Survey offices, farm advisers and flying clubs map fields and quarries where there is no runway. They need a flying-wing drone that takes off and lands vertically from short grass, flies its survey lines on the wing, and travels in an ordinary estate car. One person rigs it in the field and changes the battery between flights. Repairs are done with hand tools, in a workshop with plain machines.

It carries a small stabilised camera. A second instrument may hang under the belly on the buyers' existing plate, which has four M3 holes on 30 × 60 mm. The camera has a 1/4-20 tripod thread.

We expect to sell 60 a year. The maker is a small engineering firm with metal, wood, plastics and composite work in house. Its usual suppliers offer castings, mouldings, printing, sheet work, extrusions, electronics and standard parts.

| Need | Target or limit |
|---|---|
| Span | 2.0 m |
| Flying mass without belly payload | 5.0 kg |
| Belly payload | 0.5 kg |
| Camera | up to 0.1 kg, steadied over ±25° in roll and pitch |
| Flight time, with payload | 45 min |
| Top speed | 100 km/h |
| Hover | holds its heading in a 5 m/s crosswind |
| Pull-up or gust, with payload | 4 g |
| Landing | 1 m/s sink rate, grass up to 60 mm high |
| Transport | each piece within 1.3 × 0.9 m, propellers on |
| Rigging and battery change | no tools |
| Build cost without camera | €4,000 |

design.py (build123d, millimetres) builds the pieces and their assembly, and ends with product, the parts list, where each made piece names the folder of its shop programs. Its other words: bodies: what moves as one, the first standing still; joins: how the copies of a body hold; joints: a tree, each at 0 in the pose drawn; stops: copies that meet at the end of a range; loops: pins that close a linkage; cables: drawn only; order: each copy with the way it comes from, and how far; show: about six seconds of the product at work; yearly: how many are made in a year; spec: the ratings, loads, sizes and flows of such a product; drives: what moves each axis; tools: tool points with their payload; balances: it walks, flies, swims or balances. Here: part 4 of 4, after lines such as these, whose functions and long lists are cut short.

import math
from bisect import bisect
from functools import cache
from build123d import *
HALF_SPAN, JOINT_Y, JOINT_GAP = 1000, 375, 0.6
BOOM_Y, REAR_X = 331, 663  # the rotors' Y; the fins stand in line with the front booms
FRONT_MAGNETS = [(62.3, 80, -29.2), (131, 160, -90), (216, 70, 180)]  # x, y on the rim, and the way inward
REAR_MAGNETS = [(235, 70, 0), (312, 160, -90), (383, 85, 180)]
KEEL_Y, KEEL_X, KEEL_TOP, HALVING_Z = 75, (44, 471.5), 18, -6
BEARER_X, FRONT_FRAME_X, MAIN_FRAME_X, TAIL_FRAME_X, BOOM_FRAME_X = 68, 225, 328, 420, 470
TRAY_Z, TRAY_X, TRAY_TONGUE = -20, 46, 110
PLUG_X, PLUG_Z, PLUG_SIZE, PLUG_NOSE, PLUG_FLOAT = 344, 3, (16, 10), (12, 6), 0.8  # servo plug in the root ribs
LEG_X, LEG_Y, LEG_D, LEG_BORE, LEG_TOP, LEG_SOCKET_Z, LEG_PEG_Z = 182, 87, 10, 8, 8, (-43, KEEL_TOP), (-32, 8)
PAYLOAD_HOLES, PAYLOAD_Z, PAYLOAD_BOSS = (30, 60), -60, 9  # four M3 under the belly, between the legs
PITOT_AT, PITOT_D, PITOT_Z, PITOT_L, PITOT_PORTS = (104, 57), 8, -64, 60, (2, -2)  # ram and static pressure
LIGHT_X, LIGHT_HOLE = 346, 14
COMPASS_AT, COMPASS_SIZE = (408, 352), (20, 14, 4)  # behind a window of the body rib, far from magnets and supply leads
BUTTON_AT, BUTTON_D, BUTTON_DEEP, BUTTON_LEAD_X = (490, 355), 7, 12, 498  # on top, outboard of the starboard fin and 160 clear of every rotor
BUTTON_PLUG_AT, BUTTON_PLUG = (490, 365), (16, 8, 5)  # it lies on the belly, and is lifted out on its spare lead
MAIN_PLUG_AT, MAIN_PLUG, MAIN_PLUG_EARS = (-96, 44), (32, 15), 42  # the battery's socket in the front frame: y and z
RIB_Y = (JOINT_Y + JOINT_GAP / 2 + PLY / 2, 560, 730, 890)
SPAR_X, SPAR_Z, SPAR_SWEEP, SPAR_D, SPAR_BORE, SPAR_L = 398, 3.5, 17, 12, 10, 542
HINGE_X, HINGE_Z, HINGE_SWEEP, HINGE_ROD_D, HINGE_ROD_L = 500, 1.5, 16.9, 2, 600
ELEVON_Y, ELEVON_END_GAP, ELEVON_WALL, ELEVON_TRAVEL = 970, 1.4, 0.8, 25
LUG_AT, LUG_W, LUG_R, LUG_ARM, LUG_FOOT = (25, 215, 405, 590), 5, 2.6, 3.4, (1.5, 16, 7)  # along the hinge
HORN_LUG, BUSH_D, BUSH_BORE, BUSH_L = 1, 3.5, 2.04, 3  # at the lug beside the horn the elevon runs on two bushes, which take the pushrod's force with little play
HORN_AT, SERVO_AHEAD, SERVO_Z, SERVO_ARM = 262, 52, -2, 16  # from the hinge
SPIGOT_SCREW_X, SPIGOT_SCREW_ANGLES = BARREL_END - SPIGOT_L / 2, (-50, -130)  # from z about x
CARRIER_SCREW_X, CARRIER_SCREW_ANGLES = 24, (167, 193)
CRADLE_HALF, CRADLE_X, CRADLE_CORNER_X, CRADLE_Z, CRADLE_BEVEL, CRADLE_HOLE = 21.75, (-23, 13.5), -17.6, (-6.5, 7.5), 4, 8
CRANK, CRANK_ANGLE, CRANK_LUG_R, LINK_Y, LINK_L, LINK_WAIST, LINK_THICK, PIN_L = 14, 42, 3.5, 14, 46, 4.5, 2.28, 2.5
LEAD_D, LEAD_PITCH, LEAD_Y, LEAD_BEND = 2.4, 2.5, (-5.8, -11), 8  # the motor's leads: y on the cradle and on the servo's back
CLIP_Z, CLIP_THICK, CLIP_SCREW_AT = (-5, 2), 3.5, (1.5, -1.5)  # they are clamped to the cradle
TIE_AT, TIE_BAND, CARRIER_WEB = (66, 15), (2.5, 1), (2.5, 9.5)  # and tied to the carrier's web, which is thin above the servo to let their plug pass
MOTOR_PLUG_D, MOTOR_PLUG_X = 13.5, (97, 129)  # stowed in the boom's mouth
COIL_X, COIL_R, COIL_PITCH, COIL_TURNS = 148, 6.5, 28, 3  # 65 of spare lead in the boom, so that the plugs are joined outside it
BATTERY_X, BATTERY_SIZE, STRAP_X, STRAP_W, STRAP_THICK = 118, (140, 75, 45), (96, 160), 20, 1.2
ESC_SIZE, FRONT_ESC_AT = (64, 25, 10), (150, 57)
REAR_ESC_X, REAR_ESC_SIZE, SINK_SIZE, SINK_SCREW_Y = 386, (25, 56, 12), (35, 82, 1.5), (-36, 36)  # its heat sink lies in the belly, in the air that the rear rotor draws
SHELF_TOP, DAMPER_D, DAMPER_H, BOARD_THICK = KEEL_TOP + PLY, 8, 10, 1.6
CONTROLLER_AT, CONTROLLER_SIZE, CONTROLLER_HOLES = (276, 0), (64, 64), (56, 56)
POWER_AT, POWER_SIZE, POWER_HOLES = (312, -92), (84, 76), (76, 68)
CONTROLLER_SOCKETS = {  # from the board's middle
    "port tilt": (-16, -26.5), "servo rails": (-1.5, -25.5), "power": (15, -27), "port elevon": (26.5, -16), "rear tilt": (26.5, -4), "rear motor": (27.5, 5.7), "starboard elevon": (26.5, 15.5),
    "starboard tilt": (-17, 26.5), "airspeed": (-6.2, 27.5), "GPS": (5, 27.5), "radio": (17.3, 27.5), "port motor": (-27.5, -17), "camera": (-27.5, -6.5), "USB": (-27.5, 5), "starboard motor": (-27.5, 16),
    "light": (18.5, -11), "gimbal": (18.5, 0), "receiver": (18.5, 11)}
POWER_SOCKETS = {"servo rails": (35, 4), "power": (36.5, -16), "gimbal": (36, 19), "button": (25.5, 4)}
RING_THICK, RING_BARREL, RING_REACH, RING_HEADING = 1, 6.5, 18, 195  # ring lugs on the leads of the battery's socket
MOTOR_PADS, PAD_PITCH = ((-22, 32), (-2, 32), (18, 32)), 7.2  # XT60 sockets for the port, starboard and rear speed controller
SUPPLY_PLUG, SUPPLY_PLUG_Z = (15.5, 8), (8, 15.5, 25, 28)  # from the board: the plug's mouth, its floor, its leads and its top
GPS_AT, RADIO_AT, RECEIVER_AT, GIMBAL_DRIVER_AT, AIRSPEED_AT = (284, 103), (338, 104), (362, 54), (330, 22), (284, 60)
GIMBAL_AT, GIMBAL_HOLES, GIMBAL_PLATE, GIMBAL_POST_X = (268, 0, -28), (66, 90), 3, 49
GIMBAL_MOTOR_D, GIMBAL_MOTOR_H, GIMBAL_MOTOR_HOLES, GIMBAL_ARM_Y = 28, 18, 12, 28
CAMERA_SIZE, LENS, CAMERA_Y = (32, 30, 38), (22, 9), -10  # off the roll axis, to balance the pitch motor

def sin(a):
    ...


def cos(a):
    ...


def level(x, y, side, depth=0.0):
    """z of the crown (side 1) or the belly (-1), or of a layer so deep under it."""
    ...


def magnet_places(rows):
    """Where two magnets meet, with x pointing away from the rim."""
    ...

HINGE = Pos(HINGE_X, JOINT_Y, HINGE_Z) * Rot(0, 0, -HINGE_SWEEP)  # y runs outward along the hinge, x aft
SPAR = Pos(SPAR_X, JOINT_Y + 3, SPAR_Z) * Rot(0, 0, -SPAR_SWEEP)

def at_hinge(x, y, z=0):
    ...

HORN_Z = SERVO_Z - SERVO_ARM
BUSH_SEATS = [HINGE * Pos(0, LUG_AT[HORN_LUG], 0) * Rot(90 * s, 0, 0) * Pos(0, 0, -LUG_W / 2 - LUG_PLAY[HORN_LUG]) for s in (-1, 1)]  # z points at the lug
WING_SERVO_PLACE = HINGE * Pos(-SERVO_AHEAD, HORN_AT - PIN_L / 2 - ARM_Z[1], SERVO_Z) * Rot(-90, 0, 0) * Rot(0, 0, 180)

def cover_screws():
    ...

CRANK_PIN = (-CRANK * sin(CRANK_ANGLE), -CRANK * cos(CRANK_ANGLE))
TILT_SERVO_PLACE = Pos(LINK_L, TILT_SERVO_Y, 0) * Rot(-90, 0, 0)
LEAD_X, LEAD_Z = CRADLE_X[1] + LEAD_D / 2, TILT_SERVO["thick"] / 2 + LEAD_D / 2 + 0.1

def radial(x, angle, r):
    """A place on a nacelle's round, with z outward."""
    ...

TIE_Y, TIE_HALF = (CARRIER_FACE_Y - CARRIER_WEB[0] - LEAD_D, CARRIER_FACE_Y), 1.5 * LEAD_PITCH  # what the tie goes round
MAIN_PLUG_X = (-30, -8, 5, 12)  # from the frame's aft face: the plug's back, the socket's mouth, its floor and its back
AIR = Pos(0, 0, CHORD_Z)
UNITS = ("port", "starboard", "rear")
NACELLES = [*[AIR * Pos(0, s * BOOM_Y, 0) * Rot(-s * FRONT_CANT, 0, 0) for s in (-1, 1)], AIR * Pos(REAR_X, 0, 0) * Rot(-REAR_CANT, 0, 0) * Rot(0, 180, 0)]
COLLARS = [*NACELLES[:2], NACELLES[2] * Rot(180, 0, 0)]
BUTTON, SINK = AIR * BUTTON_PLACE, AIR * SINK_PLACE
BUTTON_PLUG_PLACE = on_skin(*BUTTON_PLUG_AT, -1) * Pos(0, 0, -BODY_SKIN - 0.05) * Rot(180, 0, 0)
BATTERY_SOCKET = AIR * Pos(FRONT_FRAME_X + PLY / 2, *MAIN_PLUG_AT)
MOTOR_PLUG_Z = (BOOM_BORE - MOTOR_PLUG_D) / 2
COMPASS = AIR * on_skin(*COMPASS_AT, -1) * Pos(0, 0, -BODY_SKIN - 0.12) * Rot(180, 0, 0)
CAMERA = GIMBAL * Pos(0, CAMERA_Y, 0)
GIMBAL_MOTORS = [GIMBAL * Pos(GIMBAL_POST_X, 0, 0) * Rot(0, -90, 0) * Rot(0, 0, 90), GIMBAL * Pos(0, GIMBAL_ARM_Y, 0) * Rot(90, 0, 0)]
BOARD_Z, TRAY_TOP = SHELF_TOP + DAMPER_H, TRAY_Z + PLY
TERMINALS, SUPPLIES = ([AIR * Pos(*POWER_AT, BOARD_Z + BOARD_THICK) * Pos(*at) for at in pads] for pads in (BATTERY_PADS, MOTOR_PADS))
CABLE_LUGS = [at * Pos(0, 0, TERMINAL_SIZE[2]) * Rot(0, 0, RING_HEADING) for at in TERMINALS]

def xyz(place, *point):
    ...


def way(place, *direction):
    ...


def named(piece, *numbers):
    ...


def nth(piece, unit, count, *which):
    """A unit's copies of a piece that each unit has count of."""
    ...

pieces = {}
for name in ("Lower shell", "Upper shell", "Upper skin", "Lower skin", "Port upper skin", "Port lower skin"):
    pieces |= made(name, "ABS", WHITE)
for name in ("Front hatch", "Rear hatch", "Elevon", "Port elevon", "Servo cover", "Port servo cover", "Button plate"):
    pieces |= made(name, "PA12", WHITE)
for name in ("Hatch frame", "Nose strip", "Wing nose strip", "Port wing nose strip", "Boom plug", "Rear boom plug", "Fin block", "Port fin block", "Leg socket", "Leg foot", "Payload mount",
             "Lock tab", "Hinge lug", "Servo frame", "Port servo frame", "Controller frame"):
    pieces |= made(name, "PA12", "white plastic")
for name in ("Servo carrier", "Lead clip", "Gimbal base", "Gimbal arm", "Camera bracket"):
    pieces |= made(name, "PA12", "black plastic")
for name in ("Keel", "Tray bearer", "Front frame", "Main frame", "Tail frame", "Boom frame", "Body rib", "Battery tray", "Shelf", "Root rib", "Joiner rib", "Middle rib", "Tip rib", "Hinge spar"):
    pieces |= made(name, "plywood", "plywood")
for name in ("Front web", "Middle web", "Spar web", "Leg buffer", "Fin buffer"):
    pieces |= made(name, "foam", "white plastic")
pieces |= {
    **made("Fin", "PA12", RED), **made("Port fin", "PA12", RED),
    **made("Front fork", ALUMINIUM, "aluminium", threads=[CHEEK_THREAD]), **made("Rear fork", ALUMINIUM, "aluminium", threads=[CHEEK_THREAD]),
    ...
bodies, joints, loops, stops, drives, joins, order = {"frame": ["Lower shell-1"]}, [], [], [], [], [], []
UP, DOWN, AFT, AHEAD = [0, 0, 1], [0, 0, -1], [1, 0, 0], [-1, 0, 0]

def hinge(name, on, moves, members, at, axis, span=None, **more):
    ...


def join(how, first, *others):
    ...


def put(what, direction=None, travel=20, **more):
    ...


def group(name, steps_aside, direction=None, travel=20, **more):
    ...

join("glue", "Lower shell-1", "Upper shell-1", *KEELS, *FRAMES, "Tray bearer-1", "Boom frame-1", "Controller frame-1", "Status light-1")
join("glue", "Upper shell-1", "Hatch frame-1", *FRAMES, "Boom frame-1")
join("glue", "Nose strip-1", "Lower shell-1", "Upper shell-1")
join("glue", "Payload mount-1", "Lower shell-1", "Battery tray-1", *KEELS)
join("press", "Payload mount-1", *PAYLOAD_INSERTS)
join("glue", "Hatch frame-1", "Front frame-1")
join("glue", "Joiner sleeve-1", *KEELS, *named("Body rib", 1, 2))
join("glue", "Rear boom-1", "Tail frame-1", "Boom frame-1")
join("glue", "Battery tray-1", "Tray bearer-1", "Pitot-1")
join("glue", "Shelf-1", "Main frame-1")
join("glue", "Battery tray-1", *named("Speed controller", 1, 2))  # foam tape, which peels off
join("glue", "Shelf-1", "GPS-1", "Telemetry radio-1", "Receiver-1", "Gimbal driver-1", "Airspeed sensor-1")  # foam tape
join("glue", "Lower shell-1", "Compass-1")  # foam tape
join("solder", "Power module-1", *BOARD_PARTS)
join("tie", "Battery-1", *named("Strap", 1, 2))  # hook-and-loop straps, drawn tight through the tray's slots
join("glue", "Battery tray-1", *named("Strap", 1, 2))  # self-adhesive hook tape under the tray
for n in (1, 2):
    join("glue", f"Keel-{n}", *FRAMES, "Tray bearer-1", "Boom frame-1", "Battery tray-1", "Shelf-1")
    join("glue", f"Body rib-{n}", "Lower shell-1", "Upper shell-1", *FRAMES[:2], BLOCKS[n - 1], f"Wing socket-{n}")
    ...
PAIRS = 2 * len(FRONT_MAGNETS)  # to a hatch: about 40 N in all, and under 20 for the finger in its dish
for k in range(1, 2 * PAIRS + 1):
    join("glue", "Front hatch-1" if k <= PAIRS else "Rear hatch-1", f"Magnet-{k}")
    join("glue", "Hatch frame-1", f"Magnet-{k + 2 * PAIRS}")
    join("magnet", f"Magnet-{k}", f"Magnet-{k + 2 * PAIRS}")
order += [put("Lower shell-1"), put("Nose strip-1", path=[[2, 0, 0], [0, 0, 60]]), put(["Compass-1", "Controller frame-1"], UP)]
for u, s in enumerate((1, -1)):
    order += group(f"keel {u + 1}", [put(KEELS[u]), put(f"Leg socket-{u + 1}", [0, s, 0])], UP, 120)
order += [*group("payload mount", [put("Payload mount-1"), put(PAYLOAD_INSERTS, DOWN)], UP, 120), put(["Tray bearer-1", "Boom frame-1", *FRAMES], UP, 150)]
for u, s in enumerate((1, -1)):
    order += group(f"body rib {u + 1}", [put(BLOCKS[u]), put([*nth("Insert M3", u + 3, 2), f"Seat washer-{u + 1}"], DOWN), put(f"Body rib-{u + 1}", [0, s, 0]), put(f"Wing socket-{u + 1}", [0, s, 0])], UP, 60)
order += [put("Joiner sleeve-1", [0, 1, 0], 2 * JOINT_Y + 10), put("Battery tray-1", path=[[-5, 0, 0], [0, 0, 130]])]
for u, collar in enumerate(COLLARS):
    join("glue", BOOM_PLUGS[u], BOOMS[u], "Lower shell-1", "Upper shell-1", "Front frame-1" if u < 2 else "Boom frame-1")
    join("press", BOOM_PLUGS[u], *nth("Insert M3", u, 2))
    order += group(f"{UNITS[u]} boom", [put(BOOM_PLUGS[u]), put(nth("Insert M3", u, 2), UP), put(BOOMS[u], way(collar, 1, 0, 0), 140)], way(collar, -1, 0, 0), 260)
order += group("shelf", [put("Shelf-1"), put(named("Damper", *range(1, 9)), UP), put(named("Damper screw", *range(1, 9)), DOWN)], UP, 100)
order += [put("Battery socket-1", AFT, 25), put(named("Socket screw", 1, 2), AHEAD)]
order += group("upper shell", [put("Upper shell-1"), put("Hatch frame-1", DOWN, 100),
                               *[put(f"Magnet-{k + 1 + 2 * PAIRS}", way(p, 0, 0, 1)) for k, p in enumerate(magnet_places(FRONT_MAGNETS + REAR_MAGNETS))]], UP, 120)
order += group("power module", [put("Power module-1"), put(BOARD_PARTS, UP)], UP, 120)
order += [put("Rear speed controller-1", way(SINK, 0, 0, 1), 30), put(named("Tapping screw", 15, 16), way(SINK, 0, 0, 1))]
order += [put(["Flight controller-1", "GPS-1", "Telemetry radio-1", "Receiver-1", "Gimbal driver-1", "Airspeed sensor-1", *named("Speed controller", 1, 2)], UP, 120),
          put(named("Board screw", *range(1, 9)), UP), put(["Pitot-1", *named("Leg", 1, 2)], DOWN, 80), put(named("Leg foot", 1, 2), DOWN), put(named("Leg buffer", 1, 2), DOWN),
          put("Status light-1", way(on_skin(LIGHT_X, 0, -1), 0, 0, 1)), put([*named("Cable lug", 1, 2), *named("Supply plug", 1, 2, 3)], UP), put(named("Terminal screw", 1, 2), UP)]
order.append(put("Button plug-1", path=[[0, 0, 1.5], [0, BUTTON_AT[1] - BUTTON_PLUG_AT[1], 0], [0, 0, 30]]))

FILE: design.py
order += group("button", [put("Button plate-1"), put("Arming button-1", way(BUTTON, 0, 0, -1)), put("Panel nut-1", way(BUTTON, 0, 0, 1))], way(BUTTON, 0, 0, 1))
order.append(put(named("Tapping screw", 13, 14), way(BUTTON, 0, 0, 1)))
hinge("gimbal roll", "frame", "gimbal arm", ["Gimbal rotor-1", "Gimbal arm-1", "Gimbal stator-2", *named("Gimbal screw", 3, 4, 5, 6)], xyz(GIMBAL_MOTORS[0], 0, 0, 6), AFT, [-30, 30])
hinge("gimbal pitch", "gimbal arm", "camera", ["Gimbal rotor-2", "Camera bracket-1", "Camera-1", "Camera screw-1", *named("Gimbal screw", 7, 8)], xyz(GIMBAL_MOTORS[1], 0, 0, 6), [0, 1, 0], [-30, 30])
drives += [{"joint": name, "by": [f"Gimbal stator-{n}", f"Gimbal rotor-{n}"], "rated": 0.015, "peak": 0.02, "speed": 200} for n, name in ((1, "gimbal roll"), (2, "gimbal pitch"))]
order += group("gimbal", [
    put("Gimbal base-1"), put(["Gimbal stator-1", "Gimbal rotor-1"], AHEAD), put(named("Gimbal screw", 1, 2), AFT), put("Gimbal arm-1", DOWN, 40), put(named("Gimbal screw", 3, 4), AHEAD),
    put(["Gimbal stator-2", "Gimbal rotor-2"], DOWN, 40), put(named("Gimbal screw", 5, 6), [0, 1, 0]), put("Camera bracket-1", [0, -1, 0]), put(named("Gimbal screw", 7, 8), [0, -1, 0]),
    put("Camera-1", DOWN, 50), put("Camera screw-1", UP), put(named("Damper", 9, 10, 11, 12), UP), put(named("Damper screw", 9, 10, 11, 12), DOWN)], DOWN, 90)
order.append(put(named("Damper screw", 13, 14, 15, 16), UP))

# ---- nacelles: a servo turns the cradle through a parallel crank
# Upright, each cradle lies on its stop pin and the front blades pass 16 over the body; the travel lies forward of that, and only the first 20 degrees are used on the ground.
# The rear rotor's lean puts 1.5 N to starboard, 379 behind the centre of gravity, and cancels 0.56 of its 0.6 N m; so the front pair hovers together, 6 degrees forward.
# Parted by 6 degrees each, they yaw it with 1.2 N m either way at the same lift and push; a crosswind of 5 m/s asks 0.32.
TILT_RANGE, HOVER_TILT = ([0, 105], [0, 105], [0, 90]), 6
ROTOR_TORQUE = ((0.6, 0.83), (0.6, 0.83), (0.76, 1.07))
for u, (unit, at) in enumerate(zip(UNITS, NACELLES)):
    n, axis, out, side, motor_up = u + 1, way(at, 0, -1, 0), way(at, -1, 0, 0), way(at, 0, 1, 0), way(at, 0, 0, 1)
    fork_copy, blades = ("Front fork-1", "Front fork-2", "Rear fork-1")[u], ("Clockwise propeller-1", "Propeller-1", "Rear propeller-1")[u]
    stator, rotor = (f"Motor {part}-{n}" if u < 2 else f"Rear motor {part}-1" for part in ("stator", "rotor"))
    arm_pin, crank_pin = nth("Link screw", u, 2)
    outer, inner = (nth(piece, u, 2) for piece in ("Bearing outer ring", "Bearing inner ring"))
    on_shaft = [f"Backplate-{n}", blades, *[f"{piece}-{n}" for piece in ("Propeller washer", "Propeller nut", "Spinner", "Spinner screw")]]
    hinge(f"{unit} tilt", "frame", f"{unit} cradle", [f"Cradle-{n}", stator, crank_pin, *outer, *nth("Motor screw", u, 4), f"Lead clip-{n}", f"Clip screw-{n}"], xyz(at), axis, TILT_RANGE[u], lifted=True)
    hinge(f"{unit} rotor", f"{unit} cradle", f"{unit} propeller", [rotor, *on_shaft], xyz(at, 0, 0, 20), way(at, 0, 0, (-1, 1, -1)[u]))
    hinge(f"{unit} tilt servo", "frame", f"{unit} tilt arm", [f"Tilt servo arm-{n}", arm_pin], xyz(at * TILT_SERVO_PLACE), axis)
    hinge(f"{unit} tilt link", f"{unit} tilt arm", f"{unit} link", [f"Tilt link-{n}"], xyz(at, LINK_L + CRANK_PIN[0], LINK_Y, CRANK_PIN[1]), axis)
    loops.append({"between": [f"{unit} link", f"{unit} cradle"], "at": xyz(at, CRANK_PIN[0], LINK_Y, CRANK_PIN[1]), "axis": axis})
    stops.append({"joint": f"{unit} tilt", "at": 0, "between": [f"Cradle-{n}", f"Stop pin-{n}"]})
    drives += [{"joint": f"{unit} tilt", "by": [f"Tilt servo-{n}", f"Tilt servo arm-{n}"], "rated": 0.8, "peak": 2.4, "speed": 400},
               {"joint": f"{unit} rotor", "by": [stator, rotor], "rated": ROTOR_TORQUE[u][0], "peak": ROTOR_TORQUE[u][1], "speed": 42000}]
    join("press", f"Cradle-{n}", *outer)
    join("press", fork_copy, f"Stop pin-{n}")
    join("glue", fork_copy, f"Axle-{n}")  # it is tightened on its head, with thread-locking compound against the rotor's shaking
    join("tie", f"Servo carrier-{n}", f"Cable tie-{n}")
    join("press", f"Servo carrier-{n}", *nth("Insert M2.5", u, 4))
    outward = lambda a: way(at * radial(0, a, 0), 0, 0, 1)
    # The motor's plug goes in at the mouth and over the servo's back, where a way 15 across is open; its leads are then tied from the barrel's open end.
    # Both plugs are joined outside the collar, and pushed back as the nacelle goes on.
    order += [put(f"Collar-{n}", out, 50), put(nth("Collar screw", u, 2), way(COLLARS[u], 0, 0, 1)), put(f"Motor plug-{n}", out, 60)]
    order += group(f"{unit} nacelle", [
        put(fork_copy), put(f"Stop pin-{n}", side),
        *group(f"{unit} servo", [
            put(f"Servo carrier-{n}"), put(nth("Insert M2.5", u, 4, 1, 2), side), *[put(nth("Insert M2.5", u, 4, k), outward(a)) for k, a in zip((3, 4), CARRIER_SCREW_ANGLES)],
            put([f"Tilt servo-{n}", f"Tilt servo arm-{n}"], side, 40), put(nth("Nacelle screw", u, 6, 1, 2), side), put(f"Tilt link-{n}", side), put(arm_pin, side)], way(at, 1, 0, 0), 110),
        *[put(nth("Nacelle screw", u, 6, k), outward(a)) for k, a in zip((3, 4), CARRIER_SCREW_ANGLES)],
        *group(f"{unit} motor", [
            put(f"Cradle-{n}"), put([outer[0], inner[0]], axis), put(f"Spacer-{n}", side, 50), put([outer[1], inner[1]], side), put([stator, rotor], motor_up), put(nth("Motor screw", u, 4), way(at, 0, 0, -1), 30),
            put(f"Lead clip-{n}", way(at, 1, 0, 0)), put(f"Clip screw-{n}", way(at, 1, 0, 0))], out, 50),
        put(f"Axle-{n}", side, 60), put(crank_pin, axis, 8), put(f"Cable tie-{n}", in_place="threaded")], out, 30)
    order += [put(nth("Nacelle screw", u, 6, k), outward(a)) for k, a in zip((5, 6), SPIGOT_SCREW_ANGLES)]

# ---- wings and fins
for u, (unit, s) in enumerate((("starboard", 1), ("port", -1))):
    n, hand = u + 1, (lambda name: f"{name}-1" if s > 0 else f"Port {name.lower()}-1")
    flip = lambda v: [v[0], s * v[1], v[2]]
    along, inward, aft = flip(way(HINGE, 0, 1, 0)), flip(way(HINGE, 0, -1, 0)), flip(way(HINGE, 1, 0, 0))
    ribs, skins = [f"{name} rib-{n}" for name in ("Root", "Joiner", "Middle", "Tip")], [hand("Lower skin"), hand("Upper skin")]
    webs, strip = [f"{name} web-{n}" for name in ("Front", "Middle", "Spar")], hand("Wing nose strip")
    (arm_pin, horn_pin), lugs, bushes = nth("Pushrod screw", u, 2), nth("Hinge lug", u, len(LUG_AT)), nth("Hinge bush", u, 2)
    axis = along if s > 0 else inward
    hinge(f"{unit} elevon", "frame", f"{unit} surface", [hand("Elevon"), f"Insert M2-{n}", horn_pin, *bushes], flip(xyz(AIR * HINGE, 0, LUG_AT[1], 0)), axis, [-ELEVON_TRAVEL, ELEVON_TRAVEL])
    hinge(f"{unit} elevon servo", "frame", f"{unit} elevon arm", [f"Elevon servo arm-{n}", arm_pin], flip(xyz(AIR * WING_SERVO_PLACE)), axis)
    hinge(f"{unit} pushrod", f"{unit} elevon arm", f"{unit} rod", [f"Pushrod-{n}"], flip(xyz(AIR * HINGE, -SERVO_AHEAD, HORN_AT, HORN_Z)), axis)
    loops.append({"between": [f"{unit} rod", f"{unit} surface"], "at": flip(xyz(AIR * HINGE, 0, HORN_AT, HORN_Z)), "axis": axis})
    drives.append({"joint": f"{unit} elevon", "by": [f"Elevon servo-{n}", f"Elevon servo arm-{n}"], "rated": 0.35, "peak": 0.9, "speed": 480})
    for skin in skins:
        join("glue", skin, *ribs, *webs, strip, f"Hinge spar-{n}")
    join("glue", skins[0], skins[1], hand("Servo frame"))
    join("glue", f"Spar-{n}", *ribs, webs[2])
    join("glue", f"Joiner-{n}", *ribs[:2])
    join("glue", ribs[0], f"Lock tab-{n}", f"Wing plug-{n}")
    join("glue", f"Hinge spar-{n}", *lugs)
    join("glue", lugs[0], f"Hinge rod-{n}")  # a dab of silicone, which tears when the rod is drawn
    join("glue", hand("Fin"), f"Fin buffer-{n}")
    join("press", f"Lock tab-{n}", f"Insert M4-{n}")
    join("press", hand("Elevon"), f"Insert M2-{n}")
    join("glue", hand("Elevon"), *bushes)  # they go in by the lug's notch, and a waxed rod holds them in line while the glue sets
    bushes_in = [put(bush, path=[flip(way(seat, 0, 0, BUSH_L + 1.5)), flip(way(seat, -20, 0, 0))]) for bush, seat in zip(bushes, BUSH_SEATS)]
    order += [put(hand("Fin"), AFT, 240), put(nth("Fin screw", u, 2), DOWN, 40), put(f"Fin buffer-{n}", DOWN)]
    order += group(f"{unit} wing", [
        put(skins[0]), put(strip, path=[[2, 0, 0], [0, 0, 40]]), put([*ribs, hand("Servo frame")], UP, 50), put(webs, UP, 50),
        *group(f"{unit} hinge spar", [put(f"Hinge spar-{n}"), put(lugs, aft)], UP, 40),
        put(f"Spar-{n}", flip(way(SPAR, 0, -1, 0)), SPAR_L + 10), put(f"Joiner-{n}", [0, -s, 0], 200),
        put(f"Wing plug-{n}", [0, -s, 0]), *group(f"{unit} tab", [put(f"Lock tab-{n}"), put(f"Insert M4-{n}", UP)], path=[[0, 36 * s, 0], [0, 0, 40]]), put(skins[1], UP, 50),
        *group(f"{unit} elevon", [put(hand("Elevon")), *bushes_in, put(f"Insert M2-{n}", inward)], aft, 40), put(f"Hinge rod-{n}", inward, HINGE_ROD_L + 10),
        *group(f"{unit} cover", [put(hand("Servo cover")), put([f"Elevon servo-{n}", f"Elevon servo arm-{n}"], UP, 30), put(nth("Tapping screw", u, 6, 5, 6), along)], DOWN, 30),
        *[put(nth("Tapping screw", u, 6, k + 1), flip(way(p, 0, 0, 1))) for k, p in enumerate(cover_screws())],
        put(f"Pushrod-{n}", DOWN), put(arm_pin, along, 8), put(horn_pin, inward, 8)], [0, s, 0], 230)
    order.append(put(f"Wing lock-{n}", DOWN))

# ---- battery, hatches, and the propellers last
order += [put("Battery-1", UP, 130), put(named("Strap", 1, 2), in_place="threaded"), put("Battery plug-1", path=[[-30, 0, 0], [0, 0, 60]])]
for k, (name, rows) in enumerate((("Front hatch", FRONT_MAGNETS), ("Rear hatch", REAR_MAGNETS))):
    order += group(name.lower(), [put(f"{name}-1"), *[put(nth("Magnet", k, PAIRS, i + 1), way(p, 0, 0, -1)) for i, p in enumerate(magnet_places(rows))]], UP, 60)
for u, unit in enumerate(UNITS):  # a 10 mm socket sets the lock nut to 3 N m while the propeller is held; the spinner covers it, and is driven by the blades in its notches
    order += [put(piece, way(NACELLES[u], 0, 0, 1), 50) for piece in bodies[f"{unit} propeller"][1:]]

# Rails
#   22.2 V   battery, 120 A -> plug in the front frame, 75 A lasting and 150 A peak -> two lugs -> shunt on the power module; 35 A in hover, 70 at top speed, 101 at most
#   drives   22.2 V through three transistors on the power module -> an XT60 for each speed controller, and the gimbal driver behind a 1 A fuse
#   7.4 V A  step-down on the power module, 5 A, ahead of the transistors -> flight controller -> both front tilt servos, 2.2 A each at stall
#   7.4 V B  likewise, 5 A -> flight controller -> rear tilt servo 2.2 A, and elevon servos 1 A each at stall, behind a resetting fuse each
#   5 V      likewise, 3 A -> flight controller -> GPS, compass, radio, receiver, airspeed sensor, status light, and camera behind a resetting fuse: 1.6 A
#   3.3 V    regulator on the flight controller, 0.2 A -> processor, watchdog, log memory, gyros and barometer
# Drives and inputs
#   rotors: a speed controller each, with two supply leads, a signal lead and three phase leads through the boom to a plug in its mouth
#     the front controllers limit their phase current to 35 A, 0.83 N m: 36 N from each rotor for 28 A from the battery; the rear one to 45 A, 1.07 N m: 49 N for 41 A
#     hover with the payload and the wing's download takes 19.5 N and 0.45 N m in front, 28 N and 0.6 N m behind; 7000 rpm is reached only on the wing, where the propellers run light
#     the rear controller then loses 8 W, and its fins stand 25 K over the outside air
#   tilt and elevon servos: driver and encoder inside; one three-core lead each from the flight controller, the elevons' through the wing plugs
#   gimbal motors and their encoders: gimbal driver, three phase leads and an encoder lead each
#     the driver's serial lead has a 6-pole plug with the radio's pin-out; it leaves the 5 V pole empty, as the driver has its own supply
#   GPS, radio, receiver, airspeed sensor, light and camera: one lead each to the socket of that name; the compass hangs on the GPS
#   a grey or black lead that runs alone has several cores
#   arming button: two poles side by side, each on its own pair of cores, to the power module's only 5-pole socket. The battery is plugged in and the hatch shut before it is pressed
#     on the ground it alone turns the transistors on: while it is out the rotors and the gimbal are dead, and the flight controller, which reads it, sends the servos no pulses
#     from lift-off to touchdown the flight controller holds them on as well, so an open contact stops nothing; a reset lets go of that hold, and the button carries on
#   the radio's motor cut shuts a gate on the three motor signals, and so does the watchdog if the processor hangs; the pack's protection cuts a short circuit
cables = []
BLACK, PLUS, GREY = "black rubber", "red rubber", "grey plastic"
RIBBON = (BLACK, PLUS, GREY)  # return, supply and signal


def headings(spots):
    return [sum(((b - a).normalized() for a, b in zip(spots[max(k - 1, 0):k + 1], spots[max(k, 1):k + 2])), Vector()).normalized() for k in range(len(spots))]


def wire(d, finishes, *points, pitch=None, then=lambda i: []):
    """Leads side by side; then(i) gives the points where each goes on by itself. A point is x, y, z on the airframe, with its body after it if that moves."""
    side, sides = Vector(0, 1, 0), []
    for heading in headings([Vector(*p[:3]) for p in points]):
        if abs(heading.Z) < 0.9:
            across = heading.cross(Vector(0, 0, 1)).normalized()
            side = across if across.dot(side) >= 0 else -across
        sides.append(side)
    for i, finish in enumerate(finishes):
        run = [(*(Vector(*p[:3]) + side * (i - (len(finishes) - 1) / 2) * (pitch or d + 0.1)), *p[3:]) for p, side in zip(points, sides)] + then(i)
        spots = [AIR.position + Vector(*p[:3]) for p in run]
        cables.append({"d": d, "finish": finish, "through": [[p[3] if len(p) > 3 else "frame", [round(v, 1) for v in at], [round(v, 3) for v in heading]] for p, at, heading in zip(run, spots, headings(spots))]})


def socket(name, board_at=CONTROLLER_AT, sockets=CONTROLLER_SOCKETS, rise=9):
    """The first two points of a lead that leaves a board upward."""
    x, y = (a + b for a, b in zip(board_at, sockets[name]))
    return [(x, y, BOARD_Z + BOARD_THICK), (x, y, BOARD_Z + BOARD_THICK + rise)]


def on(place, *points):
    return [(*((place * Pos(*p[:3])).position - AIR.position), *p[3:]) for p in points]


def in_nacelle(u, *points):
    return on(NACELLES[u], *points)


def coil(start):
    """One lead's spare length, wound loosely round the boom's bore toward its mouth, where it stands at the angle start."""
    end = 360 * COIL_TURNS
    return [(COIL_X + COIL_PITCH * a / 360, r * sin(start + a), r * cos(start + a)) for a in range(end, -1, -45) for r in [min(COIL_R, 3 + min(a, end - a) / 45)]]


def pole(i, x, y=0.0, z=MOTOR_PLUG_Z, r=3.2):
    """One of three leads in a bundle about y and z."""
    return x, y + r * sin(120 * (i - 1)), z + r * cos(120 * (i - 1))


def phases(u):
    """Through the boom to the plug in its mouth."""
    return lambda i: in_nacelle(u, *coil(90 * i - 20), pole(i, MOTOR_PLUG_X[1] + 6), pole(i, MOTOR_PLUG_X[1]))


def motor_lead(u, i):
    """From the motor through the clip, round a loop that keeps 11 of slack at full tilt, along the servo's back and through the tie to the plug."""
    (y0, y1), r, moves = [y + (i - 1) * LEAD_PITCH for y in LEAD_Y], LEAD_BEND, f"{UNITS[u]} cradle"
    under = [(LEAD_X + r - r * cos(a), y0 + (y1 - y0) * a / 180, -r - r * sin(a)) for a in range(0, 181, 45)]
    over = [(LEAD_X + 3 * r - r * cos(a), y1, LEAD_Z - r + r * sin(a)) for a in range(0, 91, 45)]
    tied, k = [(TIE_AT[0] + dx, TIE_Y[0] + LEAD_D / 2 - 0.05, TIE_AT[1] + (1 - i) * LEAD_PITCH) for dx in (-3, 0, 3)], (1, 0, 2)[i]
    return in_nacelle(u, *[(LEAD_X, y0, z, moves) for z in (CRADLE_Z[1], *CLIP_Z[::-1])], *under, *over, (44, y1, LEAD_Z + 0.2), (54, -6.5 + 1.5 * (i - 1), 12 + 1.6 * (1 - i)), *tied,
                      (75, -6, 13.5 + 3 * (1 - i)), pole(k, 82, -6.8, 7.6, 2.3), pole(k, 88, -3, 3.9, 2.3), pole(k, 93.5, -0.5, 2.6, 2.9), pole(k, MOTOR_PLUG_X[0]))


for u in range(len(UNITS)):
    wire(LEAD_D, [BLACK] * 3, then=lambda i: motor_lead(u, i))


def tilt_lead(u):
    return in_nacelle(u, *coil(250), (MOTOR_PLUG_X[1] + 3, -1, -6.5), (120, 0, -6.5), (98, 0, -6.5), (88, -3, -5), (82, -10, -3), (76.5, -14, -3), (73.5, -14, -3))


ESC_END, ESC_Z = FRONT_ESC_AT[0] + ESC_SIZE[0] / 2, TRAY_TOP + ESC_SIZE[2] / 2
REAR_ESC_END, REAR_ESC_Z = REAR_ESC_SIZE[1] / 2, -10.5  # under its plate; y there runs to port
for finish, side, lug in zip((BLACK, PLUS), (-1, 1), CABLE_LUGS):
    plug_y, plug_z = MAIN_PLUG_AT[0] + 7 * side, MAIN_PLUG_AT[1]
    plug_back, socket_back = (BATTERY_SOCKET.position.X + MAIN_PLUG_X[k] for k in (0, 3))
    wire(5, [finish], (104 + 5 * side, -BATTERY_SIZE[1] / 2, 18), (104 + 5 * side, -48, 19), (110 + 5 * side, -72 + 2 * side, 26), (134 + 2 * side, -92 + 6 * side, 35), (164, plug_y - 3, 42), (plug_back - 10, plug_y, plug_z), (plug_back, plug_y, plug_z))
    wire(5, [finish], (socket_back, plug_y, plug_z), (socket_back + 2, plug_y, plug_z), *on(lug, *[(RING_REACH + d, 0, RING_BARREL / 2 - 0.2) for d in (2, 0)]))

for k, supply in enumerate(SUPPLIES):
    for finish, side in ((BLACK, -1), (PLUS, 1)):
        start, o = on(supply, *[(side * PAD_PITCH / 2, SUPPLY_PLUG[1] / 2 + d, SUPPLY_PLUG_Z[2]) for d in (0, 1.5)]), 1.7 * side
        x, y, z = start[-1]
        onward = ([(x - 3.5, y + 9 + o / 2, z), (x - 13, y + 13 + o, z), (255, -45 + o, 57), (FRONT_FRAME_X, -52 + o, 46), (211, -52 + o, 16), (202, -52 + o, -7), (191, -52 + o, ESC_Z), (ESC_END, -52 + o, ESC_Z)],
                  [(x - 3.5, y + 12 + o, z), (x - 15, y + 19 + o, z), (250, -37 + o, 57), (FRONT_FRAME_X + o / 2, -32 + o, 52), (211 + o, -12, 46), (211 + o, 26, 38), (210 + o, 48 - o, 14), (202, 52 - o, -7), (191, 52 - o, ESC_Z), (ESC_END, 52 - o, ESC_Z)],
                  [(x + 3.5, y + 9 - o / 2, z - 0.5), (x + 13, y + 13 - o, z - 2), (368, -44 - o, 45), (386, -50 - o, 33), (394 + o / 2, -53 - o, 16), (394 + o, -54 - o / 2, -3),
                   *on(SINK, *[(4 + o, REAR_ESC_END + d, REAR_ESC_Z - rise) for d, rise in ((15, 2), (5, 0), (0, 0))])])[k]
        wire(3, [finish], *start, *onward)
wire(3.2, [BLACK], *socket("servo rails", POWER_AT, POWER_SOCKETS, 12), (336, -86, 56), (312, -66, 67), (288, -40, 67), (278, -29, 62), *socket("servo rails", rise=18)[::-1])
wire(2.6, [GREY], *socket("power", POWER_AT, POWER_SOCKETS), (349, -102, 50), (347, -82, 55), (338, -68, 62), (324, -54, 65), (310, -36, 62), (297, -28, 54), *socket("power")[::-1])
for u, s in enumerate((-1, 1)):
    unit, mirrored = UNITS[u], lambda *points: [(x, s * y, z) for x, y, z in points]
    wire(3, [BLACK] * 3, *mirrored((ESC_END, 62, ESC_Z), (196, 61, ESC_Z), (FRONT_FRAME_X, 58, -10), (246, 62, -9), (256, KEEL_Y, -8), (260, 110, -5), (272, 220, 1), (296, 280, 2), (MAIN_FRAME_X, 295, 2),
                                    (344, 304, 2), (348, 317, 2), (342, 328, 2), (MAIN_FRAME_X + 3, BOOM_Y + 1.5 * s, 2), (318, BOOM_Y + 1.5 * s, 2), (290, BOOM_Y + 1.5 * s, 2)), then=phases(u))
    wire(1, RIBBON, *socket(f"{unit} tilt"), *mirrored((257, 36, 48), (254, 52, 36), (253, 74, 26), (253, 128, 24), (258, 160, 10), (266, 222, -3), (292, 284, -3), (MAIN_FRAME_X, 298, -3), (341, 305, -3),
                                                         (344, 317, -3), (339, 327, -3), (MAIN_FRAME_X + 3, BOOM_Y - 3 * s, -3), (318, BOOM_Y - 3 * s, -3), (300, BOOM_Y - 3 * s, -3)), *tilt_lead(u))
    wire(1.4, [GREY], *socket(f"{unit} motor", rise=6), *mirrored((241, 20, 44), (FRONT_FRAME_X, 32, 34), (208, 43, 4), (198, 46, -10), (189, 46, ESC_Z), (ESC_END, 46, ESC_Z)))
    wire(1, RIBBON, *socket(f"{unit} elevon"), *mirrored((311, 20, 49), (340, 34, 42), (359, 60, 38), (360, 125, 30), (348, 190, 14), (346, 290, 11), (346, 335, 10), (PLUG_X, 354, PLUG_Z), (PLUG_X, JOINT_Y - 12, PLUG_Z)))
    wire(1, RIBBON, *mirrored((PLUG_X, JOINT_Y + 10, PLUG_Z), (PLUG_X, 391, PLUG_Z), (347, 404, -4), (356, 416, -10), (380, 422, -10.5), (402, 421, -10.5), (428, 428, -8), (460, 480, -2),
                              (488, RIB_Y[1], 2), (494, 585, 1), at_hinge(-66, 214, SERVO_Z), at_hinge(-66, 225, SERVO_Z)))
wire(3, [BLACK] * 3, *on(SINK, *[(0, -REAR_ESC_END - d, REAR_ESC_Z) for d in (0, 5)]), (385, 44, -16), (391, 52, -8), (400, 46, -2), (401, 26, 0), (403, 9, 0), (TAIL_FRAME_X - 5, 0, -1), then=lambda i: phases(2)((1, 0, 2)[i]))
wire(1, RIBBON, *socket("rear tilt"), (312, -4, 48), (350, -4, 38), (382, -4, 32), (398, -4, 13), (408, -3, 4), (TAIL_FRAME_X - 3, -3, 3), *tilt_lead(2))
wire(1.4, [GREY], *socket("rear motor", rise=6), (311, 3, 44), (330, -18, 38), (346, -32, 32), (354, -38, 16), (354, -41, -6), (364, -44, -17),
     *on(SINK, *[(-8, REAR_ESC_END + d, REAR_ESC_Z) for d in (8, 0)]))
wire(0.9, (*RIBBON, GREY, GREY, GREY), *socket("GPS", rise=6), (283, 38, 46), (297, 58, 40), (300, 71, 30), (296.5, 77.5, 26), (294, 82.3, 26))
wire(1, (*RIBBON, GREY), (300, 119, 26), (310, 131, 28), (335, 142, 30), (372, 172, 26), (392, 240, 10), (403, 305, 0), (407, 332, -9), xyz(AIR.inverse() * COMPASS, 0, -COMPASS_SIZE[1] / 2, COMPASS_SIZE[2] / 2))
wire(2, [GREY], *socket("radio", rise=6), (298, 36, 45), (322, 56, 34), (334, 70, 26), (335, RADIO_AT[1] - 25, 26))
wire(1.6, [GREY], *socket("airspeed", rise=6), (271, 34, 44), (276, 40, 36), (279, 45, 28), (280, 49, 27), (280, AIRSPEED_AT[1] - 8, 27))
wire(1.6, [GREY], *socket("receiver"), (303, 17, 54), (330, 42, 38), (345, 52, 26), (RECEIVER_AT[0] - 9, 53, 25))
wire(1, (BLACK, GREY, GREY), *socket("gimbal"), (304, 1, 53), (324, 0, 42), (330, 1, 31), (331, 5, 26), (331, GIMBAL_DRIVER_AT[1] - 14, 26))
wire(1, RIBBON, *socket("light"), (304, -11, 52), (330, -12, 44), (338, -12, 22), (342, -6, -10), (LIGHT_X, 0, -24), (LIGHT_X, 0, level(LIGHT_X, 0, -1) + 8))
wire(1, (BLACK, PLUS), *socket("gimbal", POWER_AT, POWER_SOCKETS, 5), (347, -66, 43), (344, -55, 45), (343, -22, 45), (339, -2, 32), (338, 4, 26), (338, GIMBAL_DRIVER_AT[1] - 14, 26))
PLUG_ENDS = [on(AIR * BUTTON_PLUG_PLACE, *[(s * (BUTTON_PLUG[0] / 2 + d), 0, BUTTON_PLUG[2] / 2) for d in (2, 0)]) for s in (-1, 1)]
wire(1.6, [GREY], *socket("button", POWER_AT, POWER_SOCKETS, 6), (343, -80, 46), (355, -66, 44), (369, -56, 36), (380, -30, 38), (382, 0, 40), (384, 70, 32), (394, 150, 20), (420, 200, 10), (470, 270, 2), (BUTTON_LEAD_X - 2, 315, 0),
     (BUTTON_LEAD_X, BOOM_Y, 0), (BUTTON_LEAD_X - 1, 338, -0.5), (491, 343.5, -3), (479, 345, -4), (471, 351, -4.5), (470.5, 358, -5), (474, 363.5, -5), *PLUG_ENDS[0])
wire(1.6, [GREY], *PLUG_ENDS[1][::-1], (506, 364, -3.5), (510.5, 359.5, -2.5), (510, 353, -2), (504.5, 350, -1), (499, 352.5, 0.5), *on(BUTTON, (4.75, 0, 2 - BUTTON_DEEP)))
wire(1.6, [GREY], *socket("camera", rise=6), (242, -6, 44), (235, -6, 36), (241, -7, 27), (254, -10, 25), (262, -16, 14), (258, -30, -2), (258, -42, -16), (265, -35, -27, "camera"), (268, CAMERA_Y - CAMERA_SIZE[1] / 2, -28, "camera"))
wire(0.9, [BLACK] * 3 + [GREY], (322, GIMBAL_DRIVER_AT[1] - 14, 25), (322, 2, 25), (322.5, -12, 21), (323, -22, 6), (322, -28, -14), (317, -24, -26), (315, -19, -28), (315, -GIMBAL_MOTOR_D / 2, -28))
wire(0.9, [BLACK] * 3 + [GREY], (GIMBAL_DRIVER_AT[0] - 14, 16, 25), (306, 16, 25), (293, 16, 22), (288, 17, 10), (288, 24, 1), (283, 36, -2), (274, 38, -3), (268, 31, -5), (268, 26, -9, "gimbal arm"), (268, 26, GIMBAL_AT[2] + GIMBAL_MOTOR_D / 2, "gimbal arm"))
for x, o in zip(PITOT_PORTS, (-2, 2)):  # ram and static hose
    mast = (PITOT_AT[0] + x, PITOT_AT[1])
    wire(3, ["clear"], (*mast, TRAY_Z + 11), (*mast, -2), (mast[0] + 5, mast[1] + o, 9), (130, 56 + o, 15), (190, 56 + o, 22), (FRONT_FRAME_X, 56 + o, 26), (250, 58 + 2 * o, 28), (AIRSPEED_AT[0] - 11, AIRSPEED_AT[1] + 2 * o, 26))


def flight(turns, front, rear, port_elevon=0, starboard_elevon=0, roll=0, pitch=0, yaw=0):
    return {**{f"{unit} rotor": 360 * turns for unit in UNITS}, "port tilt": front + yaw, "starboard tilt": front - yaw, "rear tilt": rear,
            "port elevon": port_elevon, "starboard elevon": starboard_elevon, "gimbal roll": roll, "gimbal pitch": pitch}


product = {
    "name": "VTOL flying wing drone", "yearly": 60, "pieces": pieces, "bodies": bodies, "joins": joins, "joints": joints, "loops": loops, "stops": stops, "drives": drives, "cables": cables, "order": order,
    "balances": True,
    "tools": [{"on": "Camera-1", "at": xyz(CAMERA), "payload_kg": 0.1}, {"on": "Payload mount-1", "at": xyz(AIR, LEG_X, 0, PAYLOAD_Z - 25), "payload_kg": 0.5}],
    "show": [{"move": move, "seconds": seconds, "steady": True} for seconds, move in (
        (0.5, flight(1, HOVER_TILT, 0, yaw=HOVER_TILT)),  # hover, and turn both ways
        (0.5, flight(2, HOVER_TILT, 0, yaw=-HOVER_TILT)),
        (1.5, flight(6, 90, 90, -10, -10, pitch=25)),  # transition
        (0.8, flight(8, 90, 90, 22, -22, roll=25)),  # bank both ways, with the camera held level
        (1.2, flight(11, 90, 90, -22, 22, roll=-25, pitch=-20)),
        (1.5, flight(15, HOVER_TILT, 0)))],  # back to the hover, to land
    "spec": {"grams": 5000, "volts": 22.2, "size": [None, 2 * HALF_SPAN, None]},
}
